**Background**
Laboratories and small package makers join chips to their leads with fine gold wire, in lots too small for a fully automatic line. They need a floor-standing gold ball wire bonder that an operator loads by hand and that then bonds a taught pattern alone. We expect to build 60 a year.

**Goals**
- Reach every point of a 140 x 140 mm bonding field, with 35 mm of vertical travel.
- Bond two wires a second, repeatable to ±10 µm.
- Bond force adjustable from 15 to 200 cN.
- Hold the work flat at up to 240 °C, and reach that within 20 minutes.
- Give the operator a magnified direct view of the bond site for set-up.

**Constraints**
- Takes the standard bond tool, 1.588 x 19 mm, and the 2 inch wire spool. Customers' recipes are for 100 kHz ultrasound.
- Floor space 1250 x 750 mm with everything parked; height 2150 mm; mass 600 kg.
- Work surface 900 to 1150 mm above the floor.
- One 230 V, 15 A outlet and 6 bar shop air.
- The stop button must cut drives, heat and spark. The head must not drop when power fails.
- Runs two shifts in a clean room at 20 to 25 °C; dust and grease must stay off wire and work.
- An open service door takes a 50 N push at its free edge. A signal lamp shows above the operator's screen and takes a 20 N sideways push.
- Manufacturing cost aim EUR 60,000, with at most EUR 10,000 of dedicated tooling.

The maker is a general machine builder with machining, sheet-metal, welding and clean assembly shops. Regional suppliers offer castings, forgings, extrusions, mouldings, grinding, heat treatment, springs, surface finishing and electronics.

**Design reasoning**

**What the wire demands**

The tool must travel fast, stop within microns and then press with as little as 15 cN. Those tasks conflict, so I separate them: stages position the head, and a light rocker inside it presses. Heat, vacuum and the operator's hands stay with the work.

**Still work, moving head**

A moving work plate would let the head stand still, but its hot block, vacuum hose and heater leads would travel with it, above the stage's scales. I keep the work still and move the head. The price is a heavier moving mass and a cable bundle that flexes.

From back to front stand a tower, the XY table, the work holder and the console, on a cabinet 950 deep and 570 wide. A 510 wide monitor beside the cabinet would need 1080 mm, against 750 allowed, so it goes on the tower. The bundle rises through a slot in the base plate and the tower's portal. The work plate's top is at 1042 mm.

**A heavy base within 600 kg**

The base is a steel plate 797 x 570 x 63, screwed to four bosses on a welded frame of 5 mm wall tube. At 100 mm thick it would add 37 x 797 x 570 mm³ of steel, or 132 kg, and take the 516 kg machine to 648. Four rubber feet carry about 1.3 kN each and sag 0.9 mm, which puts the bounce near 17 Hz.

The table's bed is a plain plate, on which a pattern would waste part of the tooling money. It is milled and ground from a flat of continuous-cast iron.

**Stages that reverse for every wire**

At 500 mm/s a screw of 10 mm lead would turn at 3000 rpm and reverse for every wire. Linear motors cost more but drive directly, with 0.1 µm scales. X travels 254 mm, which also takes the tool past either edge of the plate; Y travels 157.

The X motor's magnets pull the saddle down with an estimated 950 N. The saddle is therefore steel, 16 thick, on rails 124 apart. The same saddle in aluminium would bow three times as far.

Z travels 40.5 mm on crossed rollers, driven by a voice coil. The head's moving part weighs 37 N. A magnetic counterbalance lifts 22 N and a spring 21 N at the bottom and 17 N at the top, so the head should rise without current and needs no brake. The surplus is only 6 to 2 N.

**Pressing with centinewtons**

If Z itself pressed, the friction of its preloaded rollers would swamp 15 cN. The horn instead sits in a rocker on two flexure pivots, which have no sliding friction. At touchdown the rocker lifts, and a probe sees it.

A coil 66 mm above the pivot presses the tool, 68 mm in front of it. With 600 turns, an estimated 0.185 mWb and a winding 10 mm long, it gives 600 x 0.185 / 10 = 11 N/A. For 250 cN it must push 2.5 x 68/66 = 2.6 N, which takes 0.24 A.

Sound in titanium covers about 50 mm in a cycle at 100 kHz. The horn, piezo stack and back mass are 95.8 mm long together, close to two wavelengths. The rocker grips only the rim of a 0.8 mm flange at a node.

**A spark that gets out of the way**

A fixed electrode close under the tool would block its way to the work. Mine swings on a wand: a solenoid pushes it 0.9 mm under the tool for the spark, and a spring draws it back. Z may descend only when a Hall sensor reports the wand parked.

**Hot work on a cool table**

The aluminium heater block and work plate weigh about 2.1 kg. Heating them by 220 K takes 2.1 x 900 x 220 = 416 kJ. One 300 W cartridge would need 23 minutes even without losses; two need 12.

The block stands on 20 mm ceramic spacers. At its 300 °C cut-out it grows 75 x 23e-6 x 280 = 0.48 mm toward each screw. Radial slots leave 1 mm for that, and disc springs keep the block down. The block's top is lapped, and the work plate has 24 vacuum holes.

**Seeing the site without blocking it**

A microscope fixed over the work would stand in the head's path. It hangs on an arm on a leaning post and swings aside. A switch at the post frees the axes only once it is clear.

**Service door and signal lamp**

The door's stay pulls on a lever of 84 mm when fully open. A 50 N push at the free edge, 319 mm out, becomes 190 N. The 3 mm stay has 26 mm² beside its slot, so it sees 7 MPa. A boss in the door leads the pull across the thin flange into the door's face.

The lamp stands on a 12 x 2 tube, with its underside 59 mm above the monitor.

**Sixty a year, almost no tooling**

Panels and sheet covers are cut by laser, and folded where they need it. Most blocks are milled from aluminium plate rather than cast, and most round pieces are turned. Grinding and lapping are kept for faces that guide, seal or press on ceramic. The frame is tapped for its sheets after welding, from templates, because welding moves the holes.

I buy the linear motors, guides, scales, flexure pivots, piezo rings, microscope, camera, spark unit, ultrasonic generator, drives, computer and switchgear. Each would be a development of its own.

**Order of assembly**

1. Weld, tap and coat the frame; fit console, door and side panels, then the electrics.
2. Lower the base plate and build the table upward from its bed.
3. Build the work holder aside and set it on two dowels.
4. Fit the housing with its Z axis, then the bond head, built on a clean bench.
5. Close the covers; add tower, monitor, lamp and microscope, and the back panels last.

**Check against the brief**

- Field and vertical travel: met; the tool covers 156 x 165 mm of the plate, and Z has 40.5 mm.
- Two wires a second and ±10 µm: to be tested.
- Force: 200 cN met by calculation; 15 cN to be tested.
- 240 °C in 20 minutes: to be tested. Flat holding: not shown for work that fills the field, as the vacuum holes span only 75 x 125 mm; plate and block need more holes and grooves before release, then a test.
- Magnified view: met, but only with the axes restricted to slow jogging.
- Tool, spool and 100 kHz: met by the 1.6 mm bore, the 48.8 mm seat and the generator; the horn's tuning is to be tested.
- Size: met, 1130 x 660 x 1930 mm with the microscope folded back, and just under 750 wide at worst with it swung clear for bonding. Mass: met, 516 kg. Work height: met, 1042 mm.
- Outlet: met; the rating plates total about 2.3 kW, or 10 A. Air: met for the jets, which take at most 1 of the 6 bar; whether the ejector reaches its 0.8 bar of vacuum on that supply is to be tested.
- Stop: met in the circuit for stages, heat and spark; one contactor feeds drives, heaters and spark unit. Not met for the head's small 24 V coils, which stay live; before release their feed has to pass through the stop circuit too. They share it with the computer's outputs for vacuum and signal lamp, which should outlast a stop; how to part the two is to be worked out.
- Head on power failure: it rises on paper, but the 2 N left at the top must beat roller friction and the spread of spring and counterbalance; to be tested, and trimmed with the screw under the spring.
- Two shifts, dust and grease: bellows cover the X and Y guides, a hood covers the spool and the fans sit below the work; endurance to be tested. Z's crossed rollers have no cover in the model; one that keeps their grease off the work must be added.
- Door push: the stay holds by calculation; the door's twist, its pivots and the stay's anchor in the floor sheet are to be tested.
- Lamp: visible above the screen. Pushed at its top, the pole's thread sees about 150 MPa and the bracket 120, both below the yield of stainless steel 304, about 205 MPa. The 2 mm sheet behind the bracket is to be tested.
- Cost: not costed, nor is the tooling; both sums are to be worked out. Plate, bar and folded sheet in place of castings serve it and the tooling limit.

Known trade-offs: the hot plate and bond head stand open, for loading and threading. The moving head can crush and its spark can shock, so before release they need a guard that, when opened, cuts the spark and leaves the axes only slow jogging; its room beside the microscope is to be worked out. The hot plate can burn, so the work is lifted with tongs with insulated handles, which are to come with the machine. Before release the plate's edges need covering too: front and back are open, and the right edge stands 6 mm above the hood beside it. How to cover them, clear of the heater leads at the back, is to be worked out. The model still lacks the guard, the edge covering, the tongs, the cover for Z's rollers, the further vacuum holes and grooves, and the coils' feed through the stop circuit. The Z scale's cover is loose, and must not lie on the bellows when the table runs its full travel. It belongs on the block that carries the scale's reader; how the reader's cable then runs round it is to be worked out.

design.py (build123d, millimetres) builds the pieces and their assembly, and ends with product, the parts list, where each made piece names the folder of its shop programs. Its other words: bodies: what moves as one, the first standing still; joins: how the copies of a body hold; joints: a tree, each at 0 in the pose drawn; stops: copies that meet at the end of a range; loops: pins that close a linkage; followers: pushed along until they touch; springs: their two ends; cables: drawn only; order: each copy with the way it comes from, and how far; show: about six seconds of the product at work; along: threaded on before the wire is fixed; slings: cloth or cord fast to two bodies; yearly: how many are made in a year; spec: the ratings, loads, sizes and flows of such a product; drives: what moves each axis; tools: tool points with their payload; harnesses: wires and cables with their ends, holds and runs, cut to length. Part 1 of 11:

FILE: design.py
"""Automatic thermosonic gold ball wire bonder.

x runs from the cabinet's back to the operator, y across, z up from the floor. The machine's X axis runs along y, its Y axis along x.
Pieces that stand once are drawn on the machine's datum, from the layout sizes; turned, tilted and repeated pieces are drawn on their own and placed.
"""
from dataclasses import dataclass
from functools import cache
from itertools import product as combine
from math import atan2, cos, degrees, radians, sin, tan
from typing import NamedTuple

from build123d import *


X, Y, Z = Vector(1, 0, 0), Vector(0, 1, 0), Vector(0, 0, 1)
ADD, CUT, KEEP = Mode.ADD, Mode.SUBTRACT, Mode.INTERSECT
ORIGIN = (0, 0, 0)
SIDES = (-1, 1)

# Metric screws: pitch, clearance hole, cap head, counterbore, key
METRIC = {1.6: (0.35, 1.8, 3, 3.5, 1.5), 2: (0.4, 2.4, 3.8, 4.4, 1.5), 2.5: (0.45, 2.9, 4.5, 5, 2), 3: (0.5, 3.4, 5.5, 6, 2.5),
          4: (0.7, 4.5, 7, 8, 3), 5: (0.8, 5.5, 8.5, 10, 4), 6: (1, 6.6, 10, 11, 5), 8: (1.25, 9, 13, 15, 6), 12: (1.75, 13.5, 18, 20, 10),
          16: (2, 17.5, 24, 26, 14)}
SCREW_NAMES = {"ISO4762": "Cap screw", "ISO7380": "Button screw", "ISO10642": "Countersunk screw", "ISO4026": "Set screw"}
SERRATED = {4: (4.3, 8, 0.5), 5: (5.3, 10, 0.6), 8: (8.4, 15, 0.8)}  # lock washers DIN 6798 A
SINK = 2.24  # a countersunk head, in diameters
FIXINGS = []


class Span(NamedTuple):
    """The room that a piece or a feature takes."""
    x0: float
    x1: float
    y0: float
    y1: float
    z0: float
    z1: float

    x = property(lambda s: (s.x0 + s.x1) / 2)
    y = property(lambda s: (s.y0 + s.y1) / 2)
    z = property(lambda s: (s.z0 + s.z1) / 2)
    dx = property(lambda s: s.x1 - s.x0)
    dy = property(lambda s: s.y1 - s.y0)
    dz = property(lambda s: s.z1 - s.z0)


@dataclass
class Screws:
    """A pattern of like screws: where the heads bear, the way the shanks point, the length that they clamp, and the counterbores' depth.
    Screws that earth a coated cover have serrated washers, which bite through the coat. A metal is named where steel will not do."""
    kind: str
    seats: list
    way: Vector
    grip: float
    body: str = "frame"
    sunk: float = 0
    earths: bool = False
    metal: str = ""

    def __post_init__(self):
        self.standard, size = self.kind.split()
        self.d, self.length = map(float, size[1:].split("x"))
        self.name = f"{SCREW_NAMES[self.standard]} {size} {self.metal}".strip()
        washer = SERRATED[self.d][2] if self.earths else 0
        self.seats, self.grip = [Vector(seat) - self.way * washer for seat in self.seats], self.grip + washer
        self.mouths = [seat + self.way * self.grip for seat in self.seats]
        self.thread_depth = self.length - self.grip + 2 * METRIC[self.d][0]
        before = sum(len(s.seats) for s in FIXINGS if s.name == self.name)
        self.copies = [f"{self.name}-{before + k + 1}" for k in range(len(self.seats))]
        before = sum(len(s.washers) for s in FIXINGS if s.d == self.d)
        self.washers = [f"Contact washer M{self.d:g}-{before + k + 1}" for k in range(len(self.seats)) if self.earths]
        FIXINGS.append(self)


def core(d):
    """The tap drill of a coarse thread."""
    return round(d - METRIC[d][0], 2)


def grid(*values):
    """Every point of the given coordinates; each is a number or several."""
    return list(combine(*[v if isinstance(v, (list, tuple)) else [v] for v in values]))


def pair(half, middle=0):
    return (middle - half, middle + half)


def row(count, pitch, middle=0):
    return [middle + (k - (count - 1) / 2) * pitch for k in range(count)]


def rect(u0, u1, v0, v1, radius=0):
    return [(u0, v0, radius), (u1, v0, radius), (u1, v1, radius), (u0, v1, radius)]


def spot(frame, x, y, z):
    """A point of a tilted frame, on the machine's datum."""
    return (frame * Pos(x, y, z)).position


def aim(frame, way):
    return spot(frame, *way) - frame.position


def board_holes(size):
    return grid(*[pair(side / 2 - 4) for side in size])


def half_turn(x):
    """Places the opposite copy, turned about an upright on the centre line."""
    return Pos(2 * x, 0, 0) * Rot(0, 0, 180)


# ---------------------------------------------------------------- Sizes: cabinet and base plate
HALF = 285  # half the cabinet's width
DEPTH, TOE, KNEE = 950, 870, 790  # the front slants from the toe up to the knee
UNDERSIDE, DECK = 86, 857
SKIN, SHEET, THIN, LAMINATE = 3, 2, 1.5, 1.6
TUBE_WALL, TUBE_Y = 5, 252
SILL = Span(8, 834, -282, -222, UNDERSIDE, 126)
TOP_RAIL = SILL._replace(z0=797, z1=DECK)
REAR_POST = SILL._replace(x1=128, z0=SILL.z1, z1=TOP_RAIL.z0)
FRONT_POST = REAR_POST._replace(x0=714, x1=SILL.x1)
LOW_CROSS = Span(SILL.x0, 68, SILL.y1, -SILL.y1, SILL.z0, SILL.z1)
TOP_CROSS = LOW_CROSS._replace(z0=TOP_RAIL.z0, z1=DECK)
CROSS_PITCH = SILL.x1 - LOW_CROSS.x1
LOW_CROSS_X = (LOW_CROSS.x, 330, 600, LOW_CROSS.x + CROSS_PITCH)  # the inner two carry the transformer and the computer
POST_FLIP = Pos(0, 0, 2 * REAR_POST.z) * Rot(180, 0, 0)
FEET = grid((24, 783), pair(245))
FOOT_D, FOOT_THREAD = 60, 16
BOSS_HOLE, BOSS_D, BOSS_PAD, BOSS_SHANK = 25, 24.8, 42, 20
WELD_VENT = 7  # in every tube that the welds close
LACING_BARS, LACING_D = grid(TOP_CROSS.x1, pair(160), 815), 10  # cables are tied along them
SIDE_PANEL = Span(REAR_POST.x1 + 1, FRONT_POST.x0, -HALF, -257, 129, 780)
PANEL_GAP = 2
PEG_HOLE, PANEL_SWING = 9, 3
FLOOR_ROOM = 5  # on each side, between the welded posts; the frame is tapped for its sheets after welding, from templates
FLOOR = Span(SILL.x0, SILL.x1, *pair(-SILL.y1 - FLOOR_ROOM), SILL.z1, SILL.z1 + SHEET)
FLOOR_SLOTS = grid((110, 180), row(18, 20))
BACK_PANEL = Span(SILL.x0 - SHEET, SILL.x0, -280, 280, 90, REAR_POST.z - 1)
CONNECTOR_PANEL = BACK_PANEL._replace(z0=REAR_POST.z + 1, z1=853)
BACK_SLOTS = grid(row(21, 16), (230, 310))
VENT_SLOT = (6, 60)
FRONT_BRACE = Span(DEPTH - SHEET - 8, DEPTH - SHEET, SKIN - HALF, HALF - SKIN, 794, 854)  # carries the microscope's post
DOOR = Span(854, 952, -165, 165, 120, 780)
DOOR_GAP, DOOR_LAP, DOOR_WASHER, DOOR_SWING = 6, 19, 1.6, 115
DOOR_PIVOT = (941, 154)
LOW_BRACKET = Span(SILL.x1, 950, 142, 166, DOOR.z0 - DOOR_WASHER - 6, DOOR.z0 - DOOR_WASHER)
TOP_BRACKET = Span(922, 947, 134, 174, DOOR.z1 + DOOR_WASHER, DOOR.z1 + DOOR_WASHER + 6)
PIVOT_THREAD, PIVOT_HOLE = 5, 6.3  # for shoulder screws ISO 7379 of 6
STAY_Z, STAY_WIDTH, STAY_BUSH_D, STAY_SHANK_D = 133, 15, 16, 8
STAY_EYE, STAY_GUIDE = Vector(865, 118, STAY_Z), Vector(826, -140, STAY_Z)  # on the door and on the floor; the tail stays before the rack
STAY_BOSS = Span(STAY_EYE.X - STAY_BUSH_D / 2, DOOR.x1 - 4, *pair(STAY_BUSH_D / 2, STAY_EYE.Y), DOOR.z0 + THIN, STAY_Z)
STAY_REACH = [(spot(Pos(*DOOR_PIVOT) * Rot(0, 0, angle), *(STAY_EYE - Vector(DOOR_PIVOT))) - STAY_GUIDE).length for angle in range(DOOR_SWING + 1)]
STAY_SLOT = (int(min(STAY_REACH)) - 1, STAY_REACH[-1])
LOCK_AT, LOCK_D, LOCK_GRIP, LOCK_REACH = (DOOR.x1, -138, 700), 19, 35, 46
KEEPER_Y, KEEPER_HEIGHT, CAM_PLAY = (-180, -174, -160), 20, 0.5  # its back, its face and its lug's end
BASE, BASE_CHAMFER, BASE_EDGE = Span(0, 797, -HALF, HALF, 862, 925), 1, 0.5
BASE_BOSSES = grid((170, 750), pair(TUBE_Y))
LIFTING_HOLES, LIFTING_THREAD = grid((200, 700), pair(170), BASE.z1), (16, 30)  # for eye bolts
CABLE_WELLS, CABLE_WELL_D = grid(91, pair(195)), 40
BUNDLE_SLOT, BUNDLE_SLOT_R = Span(88, 160, -150, 150, BASE.z0, BASE.z1), 16  # the bundle to the head swings in it
SLOT_TRAY, TRAY_LIP, TRAY_EAR = Span(76, 245, -152, 152, 770, BASE.z0), 12, 20  # roofs the mains bay under the slot, and keeps what falls in


def front_x(z):
    """The slanted front wall's outer face."""
    return TOE + (DEPTH - TOE) * (z - UNDERSIDE) / (KNEE - UNDERSIDE)


FLOOR_SCREWS = Screws("ISO7380 M5x10", grid((LOW_CROSS.x, LOW_CROSS.x + CROSS_PITCH), pair(205), FLOOR.z1), -Z, SHEET)
SIDE_PEGS = Screws("ISO4762 M5x10", grid(REAR_POST.x1, pair(267), pair(200, REAR_POST.z)), -X, 0)
SIDE_SCREWS = Screws("ISO7380 M5x10", grid(SIDE_PANEL.x1 - THIN, pair(268), pair(250, REAR_POST.z)), X, THIN, earths=True)
BACK_SCREWS = Screws("ISO7380 M5x10", grid(BACK_PANEL.x0, pair(TUBE_Y), pair(135, REAR_POST.z - 175)), X, SHEET, earths=True)
CONNECTOR_SCREWS = Screws("ISO7380 M5x10", grid(BACK_PANEL.x0, pair(TUBE_Y), pair(135, REAR_POST.z + 175)), X, SHEET)
LOCK_SCREW = Screws("ISO7380 M5x10", [Vector(LOCK_AT) - X * (LOCK_GRIP + 3)], X, 0.5, "lock cam")
BASE_SCREWS = Screws("ISO4762 M12x70", [(*p, BASE.z1 - 14) for p in BASE_BOSSES], -Z, BASE.dz - 14, sunk=14)
TRAY_SCREWS = Screws("ISO7380 M5x10", grid(pair(45, 175), pair(SLOT_TRAY.y1 + TRAY_EAR / 2), BASE.z0 - THIN), Z, THIN)

# ---------------------------------------------------------------- Sizes: console
CONSOLE = Span(797.5, DEPTH, SHEET - HALF, HALF - SHEET, BASE.z0, BASE.z1)
CONSOLE_LINE = [(DEPTH, CONSOLE.z0), (DEPTH, 900), (908, CONSOLE.z1), (CONSOLE.x0, CONSOLE.z1), (CONSOLE.x0, CONSOLE.z0)]
CONSOLE_FLOOR = Span(791, DEPTH, -HALF, HALF, DECK, CONSOLE.z0)
CONSOLE_WELL = Span(845, 905, 80, 160, DECK, CONSOLE.z0)
CONSOLE_BAR = Span(838, 937, CONSOLE.y0, CONSOLE.y0 + 25, CONSOLE.z0, CONSOLE.z0 + 8)
BUTTONS = grid((819, 854, 880), -256, CONSOLE.z1)  # key switch, off, on
BUTTON_BEZEL, BUTTON_THREAD = (24, 18, 6), 16
STOP_AT, STOP_THREAD, STOP_STROKE = (838, -176, CONSOLE.z1), 22, 4
PILOTS, PILOT_THREAD = grid(888, row(4, 17, -180), CONSOLE.z1), 8
KEYPADS = grid(868, (-96, 16), CONSOLE.z1)
KEYPAD, KEYPAD_TILT = (80, 88), 6
KEY_PITCH, KEY_COUNT, KEY_GAP, KEY_HEIGHT, KEY_MAT = (15, 20.5), (5, 4), 3, 3.5, 1
KEYPAD_FACE = Pos(0, 0, 5.5) * Rot(0, KEYPAD_TILT, 0)
TRACKBALL_AT, TRACKBALL_D, TRACKBALL_SUNK = (876, 218, CONSOLE.z1 - SHEET), 57, 11
SLOPE_FOOT, SLOPE_TOP = (Vector(x, -257, z) for x, z in CONSOLE_LINE[1:3])
WRIST_POINT = Plane((SLOPE_FOOT + SLOPE_TOP) / 2, SLOPE_FOOT - SLOPE_TOP, Y.cross(SLOPE_TOP - SLOPE_FOOT)).location  # the operator's wrist strap is earthed here
WRIST_PLATE, WRIST_HOLES, WRIST_THREAD, WRIST_SHANK = Span(-22, 18, -22, 22, 0, THIN), grid(pair(10, -2), 6), 4, 8
WRIST_STUDS = [WRIST_POINT * Pos(x, y, THIN) for x, y in WRIST_HOLES]
CONSOLE_BUSH = (3, 7, 6)
CONSOLE_BOARD, CONSOLE_BOARD_SIZE = Plane((860, 120, CONSOLE.z1 - SHEET - CONSOLE_BUSH[2]), Y, -Z).location, (100, 84)
CONSOLE_PLUGS = {"J1": (-8, 32), "J2": (-18, -32), "J3": (12, -32), "J4": (-42, -15), "J5": (-42, 15), "J6": (24, 24)}

CONSOLE_BOARD_SCREWS = Screws("ISO7380 M3x6", [spot(CONSOLE_BOARD, *p, LAMINATE) for p in board_holes(CONSOLE_BOARD_SIZE)], Z, LAMINATE)
CONSOLE_SCREWS = Screws("ISO4762 M5x12", grid(pair(37.5, CONSOLE_BAR.x), pair(-CONSOLE_BAR.y), DECK), Z, CONSOLE_FLOOR.dz, earths=True)
KEYPAD_SCREWS = Screws("ISO7380 M3x6", [(x + u, y + v, z - SHEET) for x, y, z in KEYPADS for u, v in grid((-34, -12), pair(38))], Z, SHEET)
TRACKBALL_SCREWS = Screws("ISO7380 M3x6", grid(pair(26, TRACKBALL_AT[0]), pair(30, TRACKBALL_AT[1]), CONSOLE.z1), -Z, SHEET)

# ---------------------------------------------------------------- Sizes: electrics and air in the cabinet
GEAR_SHIM = (5.3, 10, 1)  # fills the gap that lets the plate in between the posts
GEAR_PLATE = Span(80, 230, *pair(-SILL.y1 - GEAR_SHIM[2]), 140, 764)
GEAR_FACE = GEAR_PLATE.x1 - SHEET
GEAR_WINDOWS, GEAR_WINDOW = [(GEAR_FACE, y, z) for y, z in ((-65, 730), (115, 730), (-120, 350), (100, 190))], (40, 164)
HOSE_GROMMET = (GEAR_FACE, 198, 625)
DIN_RAIL, LONG_RAIL, SHORT_RAIL = (35, 7.5, 1), 400, 230  # top-hat rail EN 60715
RAILS = [(-100, 650, SHORT_RAIL), (-10, 492, LONG_RAIL), (90, 300, SHORT_RAIL)]  # y, z, length
RAIL_HOLES = {LONG_RAIL: row(3, 180), SHORT_RAIL: pair(95)}
RAIL_UNITS = {  # rail, y, then width, height, depth
    "Terminal strip": (0, -100, 220, 56, 82), "Mains filter": (1, -180, 50, 100, 80), "Breakers": (1, -100, 72, 85, 70), "Contactor": (1, -20, 45, 78, 86),
    "Heat relay": (1, 40, 23, 98, 104), "Heat controller": (1, 100, 45, 90, 100), "Safety relay": (1, 160, 45, 100, 114),
    "Drive supply": (2, 40, 110, 125, 150), "Logic supply": (2, 140, 63, 125, 114)}
END_STOPS, END_STOP = (-19, 99, 175.5), (8, 44, 32)  # on the supplies' rail
DUCT, DUCT_WALL, DUCT_SLOT, DUCT_PITCH = (25, 80), 2, 9, 20
DUCT_Y, DUCT_Z, DUCT_LENGTH = -10, (580, 404), 400
RISER_Y, RISER_LENGTH, RISER_HOLES = 204, 200, pair(50)
DUCTS = [Plane((GEAR_FACE, DUCT_Y, z), Y, -X).location for z in DUCT_Z]
RISER = Plane((GEAR_FACE, RISER_Y, sum(DUCT_Z) / 2), Z, -X).location
POWER, CONTROL = GEAR_FACE - 32, GEAR_FACE - 62  # mains wires lie deep in the ducts, 24 V wires near the covers
TOP, BOTTOM = 1, -1
FIELD_LINES = {"lamp": (CONTROL, 4), "cord": (POWER, 3), "monitor": (POWER, 3), "spark": (POWER, 3), "heater": (POWER, 3), "sensor": (CONTROL, 2),
               "computer": (POWER, 3), "generator": (POWER, 3), "light": (POWER, 3), "primary": (POWER, 3), "secondary": (POWER, 3)}


class Clamps(NamedTuple):
    """A row of wire clamps in the top or the bottom of a rail unit."""
    unit: str
    lane: float
    side: int
    poles: int
    pitch: float
    offset: float = 0

    @property
    def mouth(self):
        rail, y, _, height, _ = RAIL_UNITS[self.unit]
        return Vector(self.lane, y + self.offset, RAILS[rail][1] + self.side * height / 2)


CLAMPS = {
    **{prefix + name: Clamps("Terminal strip", lane, side, poles, 5, offset)
       for (name, (lane, poles)), offset in zip(FIELD_LINES.items(), row(len(FIELD_LINES), DUCT_PITCH)) for prefix, side in (("field ", TOP), ("", BOTTOM))},
    "filter in": Clamps("Mains filter", POWER, TOP, 3, 8), "filter out": Clamps("Mains filter", POWER, BOTTOM, 2, 8),
    "breakers in": Clamps("Breakers", POWER, BOTTOM, 4, 18), "breakers out": Clamps("Breakers", POWER, TOP, 4, 18),
    "contactor in": Clamps("Contactor", POWER, TOP, 3, 10), "contactor out": Clamps("Contactor", POWER, BOTTOM, 3, 10), "coil": Clamps("Contactor", CONTROL, TOP, 4, 8),
    "relay load": Clamps("Heat relay", POWER, TOP, 2, 10), "relay input": Clamps("Heat relay", CONTROL, BOTTOM, 2, 5),
    "controller in": Clamps("Heat controller", CONTROL, TOP, 6, 5), "controller out": Clamps("Heat controller", CONTROL, BOTTOM, 2, 5),
    "safety in": Clamps("Safety relay", CONTROL, TOP, 7, 5), "safety out": Clamps("Safety relay", CONTROL, BOTTOM, 3, 5),
    "drive supply": Clamps("Drive supply", POWER, TOP, 3, 8), "48 V": Clamps("Drive supply", GEAR_FACE - 125, BOTTOM, 6, 8),
    "logic supply": Clamps("Logic supply", POWER, TOP, 3, 8), "24 V": Clamps("Logic supply", CONTROL, TOP, 2, 8)}
HUB_STANDOFF = (3, 4.2, 10)
HUB, HUB_SIZE = Plane((GEAR_PLATE.x1 - HUB_STANDOFF[2], 100, 658), -Y, -X).location, (140, 90)  # the distribution board
HUB_PLUGS = {"J1": (-40, -33), "J2": (0, -33), "J3": (40, -33), "J4": (8, 20), "J5": (46, 20), "J6": (-40, 20), "J7": (60, -5)}
SERVO_DRIVE, SERVO_PLACES = (40, 130, 100), grid(GEAR_FACE, row(3, 55, -120), 232)
SERVO_PORTS = {"motor": ("pluggable 3.81 4", (-55, 0, SERVO_DRIVE[1] / 2), Z), "power": ("pluggable 5.08 2", (-SERVO_DRIVE[2], 0, -45), -X),
               "bus in": ("RJ45", (-SERVO_DRIVE[2], 0, 5), -X), "bus out": ("RJ45", (-SERVO_DRIVE[2], 0, 45), -X)}
TRANSFORMER = Span(250, 410, -96, 96, FLOOR.z1, 302)
COMPUTER = Span(425, 775, -150, 150, FLOOR.z1, 305)
RACK = Span(450, 780, -185, 185, FLOOR.z1, 400)
STRAIN_BAR = Span(728, 855, RACK.y0 - SHEET, RACK.y1 + SHEET, 365, 385)  # the computer's cables are tied to it
GENERATOR = Span(520, 770, -160, -20, RACK.z1, 490)
LIGHT_SOURCE = Span(560, 770, 30, 160, RACK.z1, 515)
VALVES = Span(462, 502, -50, 50, RACK.z1, 455)
UNIT_EAR = 14
FANS, FAN_SIZE, FAN_DEPTH, FAN_HOLES = grid(CONNECTOR_PANEL.x1, pair(70, 40), 715), 120, 25, 105
ISOLATOR_AT, ISOLATOR_D, ISOLATOR_DEPTH = (CONNECTOR_PANEL.x1, -90, 530), 48, 46
AIR_UNIT_AT, AIR_INLET, AIR_OUTLET = (CONNECTOR_PANEL.x0, 165, 590), 54, 14  # outside the panel, where it is read, set and drained
PANEL_GROMMETS = [(CONNECTOR_PANEL.x0, -185, 775)]
LINK_SOCKETS, LINK_PLUG, LINK_THREAD = grid(CONNECTOR_PANEL.x0, -170, (745, 646)), 8, 14
PLUG_BLADE, PLUG_BLADES, PLUG_PIN_X = Span(-0.75, 0.75, -3.2, 3.2, 42, 58), grid(-5, pair(8.7)), 7  # NEMA 6-15P
MAINS_PLUG, CORD_D = Pos(-32, -215, 318) * Rot(0, 198, 0), 7
VALVE_Y, ENCODER_Y = row(4, 24), row(3, 40, -85)
MOUTHS = {"C13": (25.4, 17.4, 17, 2), "D-sub 9": (18, 9, 6, 2), "D-sub 15": (26, 9, 6, 2), "HDMI": (15, 6, 9, 1), "USB-A": (13, 6, 12, 0.5), "RJ45": (12, 9, 13, 0.5),
          "BNC": (10, 10, 8, 4.9), "push-pull": (10, 10, 8, 4.9), "fitting": (6, 6, 10, 2.9), "pluggable 3.81 4": (16.4, 8, 6, 0.5), "pluggable 5.08 2": (10.6, 9, 8, 0.5),
          "M8 3": (8, 8, 7, 3.9), "M8 4": (8, 8, 7, 3.9), "ferrule": (22, 4, 8, 1.9)}  # width, height, depth and corner of each kind of socket
PORTS = {  # unit, plug, mouth, way out
    "primary": ("Transformer", "ferrule", (TRANSFORMER.x0 + 22, -22, TRANSFORMER.z1), Z),
    "secondary": ("Transformer", "ferrule", (TRANSFORMER.x0 + 22, 22, TRANSFORMER.z1), Z),
    "computer": ("Computer", "C13", (COMPUTER.x0, -125, 190), -X),
    "serial": ("Computer", "D-sub 9", (COMPUTER.x0, -128, 275), -X),
    "machine io": ("Computer", "D-sub 15", (COMPUTER.x0, 120, 285), -X),
    "screen": ("Computer", "HDMI", (COMPUTER.x0, 130, 250), -X),
    "trigger": ("Computer", "M8 4", (COMPUTER.x0, 130, 218), -X),
    "bus": ("Computer", "RJ45", (COMPUTER.x0, 125, 180), -X),
    "io": ("Computer", "D-sub 15", (COMPUTER.x1, 10, 270), X),
    "video": ("Computer", "push-pull", (COMPUTER.x1, 60, 270), X),
    "keys": ("Computer", "USB-A", (COMPUTER.x1, 100, 270), X),
    "pointer": ("Computer", "USB-A", (COMPUTER.x1, 130, 270), X),
    "park input": ("Computer", "M8 3", (COMPUTER.x1, 115, 235), X),
    **{f"{axis} count": ("Computer", "D-sub 9", (COMPUTER.x1, y, 270), X) for axis, y in zip("xyz", ENCODER_Y)},
    "generator": ("Ultrasonic generator", "C13", (GENERATOR.x0, -78, 465), -X),
    "remote": ("Ultrasonic generator", "D-sub 9", (GENERATOR.x0, -135, 425), -X),
    "ultrasound": ("Ultrasonic generator", "BNC", (GENERATOR.x1, -60, GENERATOR.z), X),
    "light": ("Light source", "C13", (LIGHT_SOURCE.x0, 125, 480), -X),
    "fibre": ("Light source", "fitting", (LIGHT_SOURCE.x1, LIGHT_SOURCE.y, LIGHT_SOURCE.z), X),
    "air": ("Valve block", "fitting", (VALVES.x0, 0, VALVES.z0 + 14), -X),
    "pilots": ("Valve block", "D-sub 9", (VALVES.x0, 30, VALVES.z0 + 14), -X),
    **{f"valve {k}": ("Valve block", "fitting", (VALVES.x, y, VALVES.z1), Z) for k, y in enumerate(VALVE_Y, 1)}}
TIE_BASE, TIE_PITCH = (20, 5), 100
TIE_BASES = {  # the piece that it sticks on, its place, the way it stands, the way the cable runs
    **{f"{name} {k}": ("Gear plate", (GEAR_PLATE.x1, y, z), X, Z) for name, y in (("motor", -150), ("mains", -35), ("signal", 85), ("video", 150))
       for k, z in enumerate(row(3, -TIE_PITCH, 555), 1)},
    "isolator": ("Gear plate", (120, GEAR_PLATE.y0 + SHEET, DUCT_Z[0]), Y, X),
    "brace": ("Front brace", (FRONT_BRACE.x0, 0, FRONT_BRACE.z), -X, Y),
    **{f"panel {k}": ("Connector panel", (CONNECTOR_PANEL.x1, y, 620), X, Y) for k, y in enumerate((40, -100), 1)},
    **{f"{name} post {k}": (f"Front post-{copy}", (810, side * FRONT_POST.y1, z), Y * side, Z) for name, copy, side in (("left", 1, 1), ("right", 2, -1))
       for k, z in enumerate(row(3, -TIE_PITCH, 585), 1)},
    **{f"console {k}": ("Console hood", (CONSOLE.x0 + SHEET, y, 888), X, Y) for k, y in enumerate((20, -120), 1)}}
EARTH_STUD, CLINCH_STUD, LUG, LOCK_WASHER = (5, 12), (5, 15), 0.8, SERRATED[5]
EARTH_STUDS = {  # the piece that it stands on, its foot, the way it stands, the way the wire leaves
    "main": ("Gear plate", (100, GEAR_PLATE.y0 + SHEET, 510), Y, Z),
    "plate": ("Gear plate", (GEAR_PLATE.x1, 200, 250), X, -Z),
    "frame": ("Sill-2", (320, 240, SILL.z1), Z, -X),
    "plate front": ("Gear plate", (GEAR_PLATE.x1, -195, 720), X, Z),
    "base": ("Base plate", (290, -195, BASE.z0), -Z, -X),
    "post": ("Front post-2", (800, -FRONT_POST.y1, 330), -Y, -Z),
    "door": ("Front door", (DOOR.x1 - THIN, 110, 330), -X, -Z),
    "panel": ("Connector panel", (CONNECTOR_PANEL.x1, -185, 500), X, Z)}
CLINCHED = [name for name, (host, *_) in EARTH_STUDS.items() if host == "Gear plate"]  # galvanised sheet takes pressed-in studs
WELDED = [name for name in EARTH_STUDS if name not in (*CLINCHED, "base")]
BASE_STUD = Screws("ISO4026 M5x20", [Vector(EARTH_STUDS["base"][1]) - Z * EARTH_STUD[1]], Z, EARTH_STUD[1])


def ear_screws(unit):
    return Screws("ISO7380 M4x8", grid(pair(unit.dx / 2 - 10, unit.x), pair((unit.dy + UNIT_EAR) / 2, unit.y), unit.z0 + SHEET), -Z, SHEET)


GEAR_PLATE_SCREWS = [Screws("ISO7380 M5x10", grid(100, side * (GEAR_PLATE.y1 - SHEET), pair(270, REAR_POST.z)), Y * side, SHEET + GEAR_SHIM[2]) for side in SIDES]
RAIL_SCREWS = Screws("ISO7380 M4x8", [(GEAR_FACE - DIN_RAIL[2], y + dy, z) for y, z, length in RAILS for dy in RAIL_HOLES[length]], X, DIN_RAIL[2])
DUCT_SCREWS = Screws("ISO7380 M4x8", [spot(duct, x, 0, DUCT_WALL) for duct in DUCTS for x in RAIL_HOLES[DUCT_LENGTH]] + [spot(RISER, x, 0, DUCT_WALL) for x in RISER_HOLES], X, DUCT_WALL)
HUB_SCREWS = Screws("ISO7380 M3x6", [spot(HUB, *p, LAMINATE) for p in board_holes(HUB_SIZE)], X, LAMINATE)
ISOLATOR_SCREWS = Screws("ISO7380 M4x8", grid(CONNECTOR_PANEL.x0, pair(24, ISOLATOR_AT[1]), pair(24, ISOLATOR_AT[2])), X, SHEET)
SERVO_SCREWS = Screws("ISO7380 M4x8", [(x - SHEET, y, z + dz) for x, y, z in SERVO_PLACES for dz in pair((SERVO_DRIVE[1] + UNIT_EAR) / 2)], X, SHEET)
RACK_SCREWS = Screws("ISO7380 M4x8", grid(pair(140, RACK.x), pair(RACK.y1 + 14), FLOOR.z1 + SHEET), -Z, SHEET)
STRAIN_BAR_SCREWS = [Screws("ISO7380 M4x8", grid((738, 770), side * STRAIN_BAR.y1, STRAIN_BAR.z), Y * -side, SHEET) for side in SIDES]
TRANSFORMER_SCREWS, COMPUTER_SCREWS, GENERATOR_SCREWS, LIGHT_SCREWS, VALVE_SCREWS = map(ear_screws, (TRANSFORMER, COMPUTER, GENERATOR, LIGHT_SOURCE, VALVES))
FAN_SCREWS = Screws("ISO7380 M4x8", [(x - SHEET, y + u, z + v) for x, y, z in FANS for u, v in grid(pair(FAN_HOLES / 2), pair(FAN_HOLES / 2))], X, SHEET)
AIR_UNIT_SCREWS = Screws("ISO7380 M4x8", grid(CONNECTOR_PANEL.x1, pair(14, AIR_UNIT_AT[1]), AIR_UNIT_AT[2] + 12), -X, SHEET)

# ---------------------------------------------------------------- Sizes: tower, shelf, monitor, spark unit, signal lamp
TOWER = Span(SHEET, 121, -HALF, HALF, BASE.z1, 1288)
TOWER_RETURN, TOWER_SEAM = 22, 1262
PORTAL_HALF, PORTAL_TOP = 165, 1131
TOWER_FOOT = Span(8, 115, SHEET - HALF, -PORTAL_HALF - SHEET, TOWER.z0, TOWER.z0 + 6)
TOWER_BACK = Span(0, SHEET, SHEET - HALF, HALF - SHEET, TOWER.z0 + 1, TOWER.z1 - 1)
GROMMET = (14, 10, SHEET)  # hole, bore, wall
GLAND_THREAD, GLAND_HEIGHT, SPARK_CABLE_D = 12, 18, 6
CORD_GRIP = (0, -235, 955)
TOWER_GROMMETS = [(0, -228, 1205), (0, -252, 1235), (0, -20, 1240), (0, -252, 1205)]  # spark unit and monitor
VIDEO_ENTRY, SPLIT_GROMMET, GROMMET_SLIT = (0, 20, 1240), (28, 10, SHEET), 0.3  # the HDMI plug, 20 x 11, passes the bare hole
FASCIA = Span(TOWER.x1, TOWER.x1 + 10, -140, 140, 1152, 1286)
FASCIA_GLAND = (FASCIA.x1, 66, 1272)
LID_GROMMET = (TOWER.x1 - SKIN, *FASCIA_GLAND[1:])
SHELF = Span(-3, 202, -330, 330, TOWER.z1, TOWER.z1 + 10)
PLINTH = Span(SHELF.x0, 248, -130, 130, 1291, 1308)
MONITOR_AT = Pos(124, 0, PLINTH.z1) * Rot(0, 0, 4)
MONITOR = Span(-25, 0, -255, 255, 50, 385)
SCREEN = Span(-3, -2, -237, 237, 72, 368)  # 22 inch, 16:10
MONITOR_FOOT = Span(-122, 70, -110, 110, 0, 12)
MONITOR_NECK = [(-122, 8), (-98, 8), (-38, 112), (-38, 150)]
SPARK_UNIT = Span(16, 211, -322, -170, SHELF.z1, 1348)
SPARK_FACE = SPARK_UNIT.x1 + 8
SPARK_VENTS = grid(row(9, 4.6, 86) + row(9, 4.6, 147), 1324)
SPARK_KNOBS = grid(SPARK_FACE, (-262, -215), 1325)
SPARK_SOCKETS = grid(SPARK_FACE, (-304, -286), 1326) + [(SPARK_FACE, -186, 1322)]
SPARK_OUTLET, SPARK_TRIGGER, SPARK_INLET = grid(SPARK_UNIT.x0, (-305, -280, -250), 1324)
OUTLET, OUTLET_WELL, SPARK_PLUG = (17, 11), (9, 9), (11, 12)  # the high-voltage socket, the well that shrouds its contacts, and the plug's boot
LAMP_AT, LAMP_D = (-28, -200), 37
LAMP_TIERS = (1752, 1772, 1823, 1871, 1917, 1930)  # base, green, amber, red, cap
POLE_D, POLE_WALL, POLE_Z = 12, 2, (1258, 1764)
POLE_PITCH, POLE_THREADS, POLE_NUT = 1, (28, 15), (18, 6)
LAMP_BRACKET, LAMP_PLATE = Span(-44, 0, *pair(16, LAMP_AT[1]), 1220, 1274), 5

TIE_BASES |= {
    **{f"{name} leg {k}": ("Tower shell", (TOWER.x1 - SHEET, y, z), -X, Z) for name, y in (("monitor", -200), ("spark", -228), ("video", 200))
       for k, z in enumerate(row(2, -TIE_PITCH, 1060), 1)},
    **{f"lintel {k}": ("Tower liner", (50, y, PORTAL_TOP + SHEET), Z, Y) for k, y in enumerate(row(3, TIE_PITCH), 1)},
    **{f"lid {k}": ("Tower lid", (60, y, TOWER.z1 - SKIN), -Z, Y) for k, y in enumerate(row(2, TIE_PITCH, -90), 1)}}

TOWER_SCREWS = Screws("ISO4762 M8x20", grid(pair(39.5, TOWER_FOOT.x), pair(-TOWER_FOOT.y), TOWER_FOOT.z1), -Z, TOWER_FOOT.dz, earths=True)
TOWER_BACK_SCREWS = Screws("ISO7380 M4x8", grid(0, pair(272), row(3, 150, TOWER.z)), X, SHEET, earths=True)
FASCIA_STUDS = grid(FASCIA.x1 - THIN, pair(110), (1175, 1240))
FASCIA_SCREWS = Screws("ISO7380 M4x8", [(TOWER.x1 - SHEET, y, z) for _, y, z in FASCIA_STUDS], X, SHEET)
SHELF_SCREWS = Screws("ISO10642 M5x16", grid((30, 95), pair(240), SHELF.z1), -Z, SHELF.dz)
PLINTH_SCREWS = Screws("ISO10642 M5x16", grid((45, 160), pair(70), PLINTH.z1), -Z, PLINTH.z1 - SHELF.z1)
LAMP_SCREWS = Screws("ISO4762 M4x10", grid(-LAMP_PLATE, LAMP_AT[1], (1228, 1248)), X, LAMP_PLATE)

# ---------------------------------------------------------------- Sizes: microscope and its stand
POST_LEAN, BAR_D, POST_LENGTH = 4.5, 25, 436
STAND = Pos(975, -100, 800) * Rot(0, -POST_LEAN, 0)  # the post's foot; the stand's sizes are in this frame
POST_BRACKET = Span(DEPTH, 994, -122, -78, 792, 850)
COLLAR_Z, COLLAR = 224, (44, 28)
COLLAR_KNOB = STAND * Pos(0, 0, COLLAR_Z + COLLAR[1] / 2) * Rot(0, 0, 15) * Rot(90, 0, 0)
CROSS_BLOCK = Span(-23, 57, -22, 50, 329, 376)
ARM_Y, ARM_ENDS, ARM_FLAT, ARM_EYE, ARM_SHOULDER = 30, (-185, 118), 8, -165, -94
ARM_KNOB_X, BUMPER = 42, (BAR_D + 0.4, 40, 5)
# The microscope's 3.7 N m press the bronze key with 355 N (6 MPa), and the knob's tip with 830 N (46 MPa); greased, the arm slides with about 70 N.
BUSH_D, ARM_BUSHES, KEYWAY = 28, (40, 12), (8.05, 3.5)
ARM_KEY = Span(CROSS_BLOCK.x0 + ARM_BUSHES[0], CROSS_BLOCK.x1 - ARM_BUSHES[1], -4, 4, BAR_D / 2 - KEYWAY[1], 17)  # about the arm's axis
KEY_ROOM = ARM_KEY.z1 + 0.3
SWING_PIN, SWING_POCKET, POCKET_FLOOR = (5, 28), 18.5, 43
SWING_PINS_Z = (POCKET_FLOOR + 3, CROSS_BLOCK.z0 + SWING_PIN[0] / 2)  # one ends the swing in the bracket, the other carries the cross block
POST_WASHER, POST_GROOVE, SWING_KNOB_Z = (13, 24, 1), (22, 6.2), 33
PARK_FLAT, PARK_FLAT_TURN = Span(-BAR_D / 2, -6.5, *pair(BAR_D / 2), 14, 27), 15  # the park switch sees the post from a swing of 40 degrees on
PARK_SWITCH_AT, PARK_THREAD, PARK_LENGTH = (960, POST_BRACKET.y, POST_BRACKET.z), (8, 1), 30  # its face
TILT = STAND * Pos(ARM_EYE, ARM_Y - ARM_FLAT, CROSS_BLOCK.z) * Rot(90, 0, 0)  # z runs from the arm's eye into the focus drive
TILT_PIN, TILT_PIN_X, TILT_KNOB_D, TILT_STUD = (4, 20), 14, 40, (8, 30)
BAR_CAP, CAP_THREAD, CAP_STUD, BAR_PLAY = (32, 4), (8, 14), 11, 0.04
KNOB_D, KNOB_STUD, ARM_KNOB_STUD, KNOB_THREAD = 26, 16, 8, 6
SCOPE = Pos(772, -233, 1091) * Rot(0, 3, 0)  # the carrier ring's underside, on the optical axis
OPTICS = SCOPE * Rot(0, 0, -50)
FOCUS_CASE = Span(-1, 59, 108, 155, 16, 94)  # far enough behind for the optics to turn all round in their ring
FOCUS_AXLE, FOCUS_KNOB = (FOCUS_CASE.x, 128, 65), (38, 44, 74)  # diameter, from, to
FOCUS_RANGE, SCOPE_REACH, SCOPE_SWING, SCOPE_TILT = (0, 25), (0, 42), (-55, 100), (0, 55)
SCOPE_PARKED = 60
SCOPE_AT_WORK = {"scope swing": -45.3, "scope reach": 30, "scope tilt": 44.5, "scope turn": 140, "focus": 3}  # it looks at the bond site from 100 away
ZOOM_BODY = Span(-38, 38, -64, 33, 22, 102)
ZOOM_AXLE, ZOOM_KNOB = (0, -15, 46), (35, 62, 94)
TUBE_BASE = Span(-52, 52, -42, 80, 105, 122)
TUBE_RIDGE = 171
EYEPIECES = [OPTICS * Pos(x, -9, 149) * Rot(45, 0, 0) for x in pair(30)]
EYE_TUBE, TUBE_COLLAR, EYEPIECE, EYE_LENS = (31, 76), (34, 4), (43, 32), (22, 4)  # the lens lies that deep in the eyepiece
SCOPE_RING_D, SCOPE_SPIGOT_D, RING_SCREW = 96, 57.9, Pos(0, 0, 15) * Rot(0, 0, -110) * Rot(0, 90, 0)

POST_BRACKET_SCREWS = Screws("ISO4762 M6x20", grid(FRONT_BRACE.x0, pair(15, POST_BRACKET.y), pair(17, POST_BRACKET.z)), X, FRONT_BRACE.dx + SHEET)
SWING_SCREW = Screws("ISO4026 M6x10", [spot(STAND, -BAR_D / 2 - 10, 0, CROSS_BLOCK.z)], aim(STAND, X), 0, "cross block")

# ---------------------------------------------------------------- Sizes: XY table
X_TRAVEL, Y_TRAVEL, Z_TRAVEL = (-127, 127), (-86.5, 70.5), (-22.5, 18)  # Z runs 0.5 past the work plate's top, which the rocker takes up
BED = Span(136, 536, -282, 282, BASE.z1, 950)
X_COVER = Span(BED.x0 - THIN, BED.x1 + THIN, BED.y0 - THIN, -246, BED.z0 + 0.5, 1000)
SADDLE = Span(125.5, 536.5, -79.5, 79.5, 974, 990)
Y_COVER = Span(SADDLE.x0 - THIN, SADDLE.x1 + THIN, *pair(SADDLE.y1 + THIN), 975, 1033)
Y_WINDOW = Span(132, 530, -52, 52, Y_COVER.z1 - THIN, Y_COVER.z1)
Y_SEAM, SEAM_GAP = -45, 0.3  # the cover is two halves; each draws off to its side on its folding bellows, for greasing the guides and wiping the scale
END_BLOCK = SADDLE._replace(x1=SADDLE.x0 + 18, z0=SADDLE.z1, z1=1029)
CARRIAGE = Span(260, 418, -76, 76, 1006, 1030)
X_BELLOWS = Span(BED.x0 + 1, BED.x1 - 1, BED.y0, Y_COVER.y0, BED.z1 + 1, 998)
Y_BELLOWS = [Span(a, b, -60, 60, 1010, 1028) for a, b in ((END_BLOCK.x1, CARRIAGE.x0), (CARRIAGE.x1, 2 * SADDLE.x - END_BLOCK.x1))]
X_FOLDS, Y_FOLDS, FOLD_DEPTH = 14, 11, 14


class Guide(NamedTuple):
    """A profile rail and its blocks, by the catalogue."""
    width: float
    rail_height: float
    length: float
    pitch: float
    holes: int
    block_width: float
    block_length: float
    height: float
    block_holes: tuple
    thread: float


X_GUIDE = Guide(15, 12.5, 460, 60, 8, 34, 57, 24, (26, 26), 4)
Y_GUIDE = Guide(15, 10, 350, 40, 9, 32, 42, 16, (20, 25), 3)
# The X motor's magnets pull the saddle down with 950 N. It is steel, and its rails stand close beside the motor, so that the Y rails' seats bow by 0.015 at most.
X_RAILS = [Pos(x, 0, BED.z1) * Rot(0, 0, 90) for x in pair(62, BED.x)]
X_BLOCKS = [rail * Rot(0, 0, turn) * Pos(45, 0, 0) for rail in X_RAILS for turn in (180, 0)]  # their screws stand clear of the Y rails, so the saddle lifts off whole
Y_RAILS = [Pos(SADDLE.x, y, SADDLE.z1) for y in pair(44)]
Y_BLOCKS = [rail * Pos(CARRIAGE.x - SADDLE.x, 0, 0) * Rot(0, 0, turn) * Pos(55, 0, 0) for rail in Y_RAILS for turn in (180, 0)]
RAIL_SUNK, WIPER, NIPPLE = 4.5, (7, 0.5), (4, 4)  # each block has two wipers, and a grease nipple at its outer end
X_DATUM, Y_DATUM, LEDGE_HEIGHT = X_RAILS[0].position.X - X_GUIDE.width / 2, Y_RAILS[0].position.Y - Y_GUIDE.width / 2, 2.5
X_LEDGE = Span(X_DATUM - 8, X_DATUM, *pair(X_GUIDE.length / 2), BED.z1, BED.z1 + LEDGE_HEIGHT)  # each master rail is set against a ledge
Y_LEDGES = [Span(*pair(38, x), Y_DATUM - 5, Y_DATUM, SADDLE.z1, SADDLE.z1 + LEDGE_HEIGHT) for x in row(3, 124, BED.x)]  # clear of the screws of the X blocks
BED_EYES, BED_EYE_THREAD = grid(pair(70, BED.x), pair(262), BED.z1), (8, 16)  # for eye bolts
MAGNET_GAP, MAGNET_CORNER, MAGNET_PITCH = 2, 6.5, 12
X_MAGNETS = Span(*pair(40, BED.x), -216, 216, 934, 942.5)
X_COIL = Span(*pair(39, BED.x), -73, 73, X_MAGNETS.z1 + 0.5, SADDLE.z0)
Y_MAGNETS = Span(167, 503, -25, 25, 982, SADDLE.z1)
Y_COIL = Span(*pair(71.5, CARRIAGE.x), -25.5, 25.5, Y_MAGNETS.z1 + 0.5, 1022)
X_SCALE = Span(240, 248, *pair(150, 44), BED.z1, BED.z1 + 1)
X_READER = Span(*pair(7, X_SCALE.x), *pair(18, X_SCALE.y), X_SCALE.z1 + 0.8, SADDLE.z0)
Y_SCALE = Span(235, 435, 65, 73, SADDLE.z1, SADDLE.z1 + 1)
Y_READER = Span(*pair(18, CARRIAGE.x), *pair(7, Y_SCALE.y), Y_SCALE.z1 + 0.8, CARRIAGE.z0)
SADDLE_GROOVE = Span(SADDLE.x0 - 8, 235, -8, 8, SADDLE.z0, SADDLE.z0 + 4)  # the cables of the X motor and its reader are tied in it
SADDLE_TIE_X, MOTOR_LEAD_Z = 159, 970  # the X motor's cable runs taut over the rear rail, between its blocks
Y_COIL_LEAD, Y_LEAD_HOLE = (394, 17, Y_COIL.z1), 12
Y_READER_SLOT = Span(*pair(4.5, Y_READER.x), 12, 73, CARRIAGE.z0, CARRIAGE.z1)
BUFFER_D, BUFFER_HEIGHT, BUFFER_THREAD = 15, 30, (4, 12)
STOP_FACE = SADDLE.y1 + X_TRAVEL[1] + BUFFER_HEIGHT
STOP_BLOCK = Span(420, 476, STOP_FACE, STOP_FACE + 18, BED.z1, SADDLE.z0 - 2)  # two on the bed carry buffers, two under the saddle strike them
STOP_PLACES = [turn * place for place in (Location(), Pos(0, SADDLE.y1 + STOP_FACE, BED.z1 + SADDLE.z0) * Rot(180, 0, 0)) for turn in (half_turn(STOP_BLOCK.x), Location())]
STOP_SEATS = grid(pair(20, STOP_BLOCK.x), STOP_BLOCK.y, STOP_BLOCK.z)
X_BUFFERS, Y_BUFFERS = grid(pair(8.5, STOP_BLOCK.x), STOP_FACE, STOP_BLOCK.z), grid(END_BLOCK.x1, pair(69), 1013)
BUNDLE_CLAMP, BUNDLE_D = Span(END_BLOCK.x0 - 15, END_BLOCK.x0, -24, 24, 1008, 1028), 23
LOW_CLAMP_AT = (520, 0, 795)
HANGER = Span(*pair(20, LOW_CLAMP_AT[0]), BUNDLE_CLAMP.dx, 50, 768, BASE.z0)
TIE_BASES |= {f"base {k}": ("Base plate", (x, -130, BASE.z0), -Z, X) for k, x in enumerate(row(2, -TIE_PITCH, 415), 1)}  # the motor cables keep clear of the thermocouple's
SCALE_COVER_AT, SCALE_COVER = Pos(218, -180, X_BELLOWS.z1) * Rot(0, 0, -15), (150, 75, 20)
RACKING_HOLES = grid((-62, 46), 10 - SCALE_COVER[1] / 2, 0)  # it hangs by them in the anodising bath


def rail_seats(rails, guide):
    return [spot(rail, x, 0, guide.rail_height - RAIL_SUNK) for rail in rails for x in row(guide.holes, guide.pitch)]


def block_seats(blocks, guide, grip):
    return [spot(b, x, y, guide.height + grip) for b in blocks for x, y in grid(*[pair(v / 2) for v in guide.block_holes])]


BED_SCREWS = Screws("ISO4762 M8x30", grid(pair(112, BED.x), row(3, 190), BED.z1 - 9), -Z, BED.dz - 9, sunk=9)
X_RAIL_SCREWS = Screws("ISO4762 M3x16", rail_seats(X_RAILS, X_GUIDE), -Z, X_GUIDE.rail_height - RAIL_SUNK)
X_MAGNET_SCREWS = Screws("ISO4762 M4x12", grid(pair(34, BED.x), row(5, 96), X_MAGNETS.z0 + 4), -Z, 4, sunk=4.5)
X_COVER_HOLES = grid(pair(99, BED.x), 944) + grid(pair(193, BED.x), 931)
X_COVER_SCREWS = [Screws("ISO7380 M4x8", [(x, -side * X_COVER.y0, z) for x, z in X_COVER_HOLES], Y * -side, THIN) for side in SIDES]

BED_STOP_SCREWS, SADDLE_STOP_SCREWS = (
    Screws("ISO4762 M6x20", [spot(place, *seat) for place in places for seat in STOP_SEATS], aim(places[0], -Z), STOP_BLOCK.dz / 2, body, STOP_BLOCK.dz / 2)
    for places, body in ((STOP_PLACES[:2], "frame"), (STOP_PLACES[2:], "saddle")))
X_BLOCK_SCREWS = Screws("ISO4762 M4x16", block_seats(X_BLOCKS, X_GUIDE, 11), -Z, 11, "saddle", 5)
X_COIL_SCREWS = Screws("ISO10642 M5x16", grid(pair(24, BED.x), pair(15), Y_MAGNETS.z0), -Z, 8, "saddle")
X_READER_SCREWS = Screws("ISO4762 M3x16", grid(X_READER.x, pair(12, X_READER.y), SADDLE.z1 - 5), -Z, SADDLE.dz - 5, "saddle", 5)
Y_RAIL_SCREWS = Screws("ISO4762 M3x12", rail_seats(Y_RAILS, Y_GUIDE), -Z, Y_GUIDE.rail_height - RAIL_SUNK, "saddle")
Y_MAGNET_SCREWS = Screws("ISO4762 M4x10", grid(row(4, 96, Y_MAGNETS.x), pair(20), Y_MAGNETS.z0 + 3.5), -Z, 3.5, "saddle", 4.5)
END_BLOCK_X = pair(SADDLE.x - END_BLOCK.x, SADDLE.x)
END_BLOCK_SCREWS = Screws("ISO4762 M5x40", grid(END_BLOCK_X, pair(62), END_BLOCK.z0 + 31), -Z, 31, "saddle", 8)
Y_COVER_SCREWS = [Screws("ISO7380 M3x8", grid(END_BLOCK_X, side * Y_COVER.y1, 1018), Y * -side, THIN, "saddle") for side in SIDES]
Y_COVER_HOLE, Y_COVER_HOLE_D = (END_BLOCK_X[1], Y_COVER.y1, 984), 3.4
BUNDLE_SCREWS = Screws("ISO4762 M4x40", grid(BUNDLE_CLAMP.x0 - BUNDLE_CLAMP.dx, pair(18), BUNDLE_CLAMP.z), X, 2 * BUNDLE_CLAMP.dx, "saddle")
HANGER_SCREWS = Screws("ISO4762 M5x12", grid(pair(11, HANGER.x), 36, HANGER.z1 - SKIN), Z, SKIN)
LOW_CLAMP_SCREWS = Screws("ISO4762 M4x40", grid(HANGER.x, -HANGER.y0, pair(18, LOW_CLAMP_AT[2])), Y, 2 * BUNDLE_CLAMP.dx)
Y_BLOCK_SCREWS = Screws("ISO4762 M3x20", block_seats(Y_BLOCKS, Y_GUIDE, 16), -Z, 16, "carriage", 8)
Y_COIL_SCREWS = Screws("ISO4762 M4x10", grid(pair(40, CARRIAGE.x), pair(15), Y_COIL.z1 + 3.5), -Z, 3.5, "carriage", 4.5)
Y_READER_SCREWS = Screws("ISO4762 M3x20", grid(pair(12, Y_READER.x), Y_READER.y, CARRIAGE.z0 + 16), -Z, 16, "carriage", 8)

# ---------------------------------------------------------------- Sizes: work holder
REAR_TRACK = Span(539, 661, -273, 273, BASE.z1, 937)
FRONT_TRACK = REAR_TRACK._replace(x0=670, x1=792)
LEFT_HOOD = Span(593, 773, REAR_TRACK.y0, -91, REAR_TRACK.z1, 1043)
RIGHT_HOOD = LEFT_HOOD._replace(y0=91, y1=REAR_TRACK.y1, z1=1036)
HOOD_END = 10
HOOD_HOLE, HOOD_HOLE_D = (608, 105, RIGHT_HOOD.z1), 4.5
HOOD_WINDOW = Span(628, 718, -HALF, HALF, 961, 988)
WORK_PLATE = Span(591, 756, -82.5, 82.5, 1034, 1042)
HEATER_BLOCK = WORK_PLATE._replace(z0=1012, z1=WORK_PLATE.z0)
STAGE_DECK = Span(*pair(81, WORK_PLATE.x), -81, 81, 980, 992)
SKIRT_Z = (945, 1009)
PILLARS, PILLAR_D = grid(pair(62, WORK_PLATE.x), pair(62)), 20
INSULATORS = grid(pair(55, WORK_PLATE.x), pair(51))
# At 300 C the heater block grows 0.48 toward each screw. Each screw, at 2 N m, clamps a sleeve and its ceramic spacer to the deck. The block slides along the sleeves
# in radial slots, which keep it centred. The sleeve's length sets a stack of four disc springs (3.4 free, 2.0 flat) to 180 N.
GROWTH_SLOT, GROWTH_WELL, HEATER_SLEEVE = (6.1, 8), (13.5, 15.5, 14), (4.3, 6, 12)
SLIDE_WASHER, SLEEVE_WASHER, DISC_SPRING, DISC_COUNT = (6.1, 12, 1.2), (4.3, 9, 0.8), (6.2, 12.5, 0.5), 4
WELL_FLOOR, SLEEVE_TOP = HEATER_BLOCK.z1 - GROWTH_WELL[2], HEATER_BLOCK.z0 + HEATER_SLEEVE[2]
EARTH_SPOT_D = 11  # masked against the anodising, for a serrated washer under the earth lug
VACUUM_ROWS, VACUUM_COLUMNS, VACUUM_HOLE, GROOVE = row(4, 25, 643.5), row(6, 25, -6.5), 1.5, (4, 2)
PLATE_TAPE = Span(601, WORK_PLATE.x1 - 1, 52, 77, WORK_PLATE.z1, WORK_PLATE.z1 + 0.1)  # shuts the holes that the work leaves open
VACUUM_PORT, FITTING_THREAD = (HEATER_BLOCK.x0, -50, 1024), 5
WORK_PINS, WORK_PIN = grid((683, 733), -74) + grid(599, (7, 55)), (3, 10)
HEATER_D, HEATER_LENGTH, HEATER_HEAD = 10, 160, (9.5, 7)
SPARE_D, SPARE_LENGTH, SPARE_PROUD = 6.5, 155, 3
HEATERS = grid(HEATER_BLOCK.x0, pair(36), 1021)
THERMOCOUPLE_AT, THERMOCOUPLE_THREAD = (HEATER_BLOCK.x0, 10, 1021), 6
SENSOR_PROBE, SENSOR_BORE = (3, 30), 3.1
CUTOUT_AT, CUTOUT_THREAD = (WORK_PLATE.x, 0, HEATER_BLOCK.z0), (4, 8)
ROD_HOLDER = Span(RIGHT_HOOD.x0 - 10, RIGHT_HOOD.x0, 122, 150, 1020, 1049)
SPARE_HEATERS = grid(ROD_HOLDER.x0, pair(4.5, ROD_HOLDER.y), 1041)  # parked cold; a work holder with a second zone takes them
HEATER_WELL, HEATER_WELL_D = (562, 0), 24
HEATER_SOCKET = Span(543, 581, -22, 22, REAR_TRACK.z1, 957)
HEATER_PLUG, PLUG_INSERT, PLUG_GLAND = HEATER_SOCKET._replace(z0=HEATER_SOCKET.z1, z1=979), (20, 9), (17, 6)  # its hood shuts in the contacts, and its gland grips the leads
THROTTLES = grid((553, 567), -205, REAR_TRACK.z1)
HOOD_ELBOW_AT, HOOD_PORT_AT = (LEFT_HOOD.x0, -150, 1030), (LEFT_HOOD.x0, -185, 953)
BULKHEAD_STUD, HOSE_SOCKET, TEE_BRANCH = 6, 20, (13, 16)
FITTING_WELL, FITTING_WELL_R = Span(545, 575, *pair(8, THROTTLES[0][1]), BASE.z0, BASE.z1), 7
SKIRT_HOLE, SKIRT_HOLE_D = (668, WORK_PLATE.y0, 969), 14  # for the vacuum hose
DOWEL, DOWEL_PROUD, PRESS = (6, 20), 7, 0.02
TRACK_DOWELS, DOWEL_SLOT = grid(REAR_TRACK.x1 - 20, pair(215), BASE.z1), 9  # a hole and a slot in the rear plate alone place the work holder
BED_DOWELS, SLOT_WELL_D = grid(BED.x, pair(255), BASE.z1), 26  # a hole and a slot place the bed; the slot lies in a well as deep as the magnets' pocket
DECK_HOLE_D, PILLAR_THREAD = 40, 14
TIE_BASES["hood"] = ("Right track hood", (RIGHT_HOOD.x0, 103, 975), -X, Y)

TRACK_SCREWS = Screws("ISO4762 M6x16", grid((REAR_TRACK.x0 + 9, FRONT_TRACK.x1 - 9), (*pair(250), *pair(100)), BASE.z1 + 5), -Z, 5, sunk=7)
HOOD_END_Y = [y for hood in (LEFT_HOOD, RIGHT_HOOD) for y in pair((hood.dy - HOOD_END) / 2, hood.y)]
HOOD_END_SCREWS = Screws("ISO4762 M4x16", grid(pair(60, LEFT_HOOD.x), HOOD_END_Y, BASE.z1 + 5), Z, 7, sunk=5)
HOOD_REAR_SCREWS = Screws("ISO4762 M3x8", grid(LEFT_HOOD.x0, HOOD_END_Y, 1028), X, THIN)
HOOD_FRONT_SCREWS = Screws("ISO4762 M3x8", grid(LEFT_HOOD.x1, HOOD_END_Y, 946), -X, THIN)
PILLAR_SCREWS = Screws("ISO4762 M6x16", [(*p, BASE.z1 + 7) for p in PILLARS], Z, 5, sunk=7)
DECK_SCREWS = Screws("ISO4762 M6x16", [(*p, STAGE_DECK.z0 + 5) for p in PILLARS], -Z, 5, sunk=7)
HEATER_GRIP = SLEEVE_TOP + SLEEVE_WASHER[2] - STAGE_DECK.z1
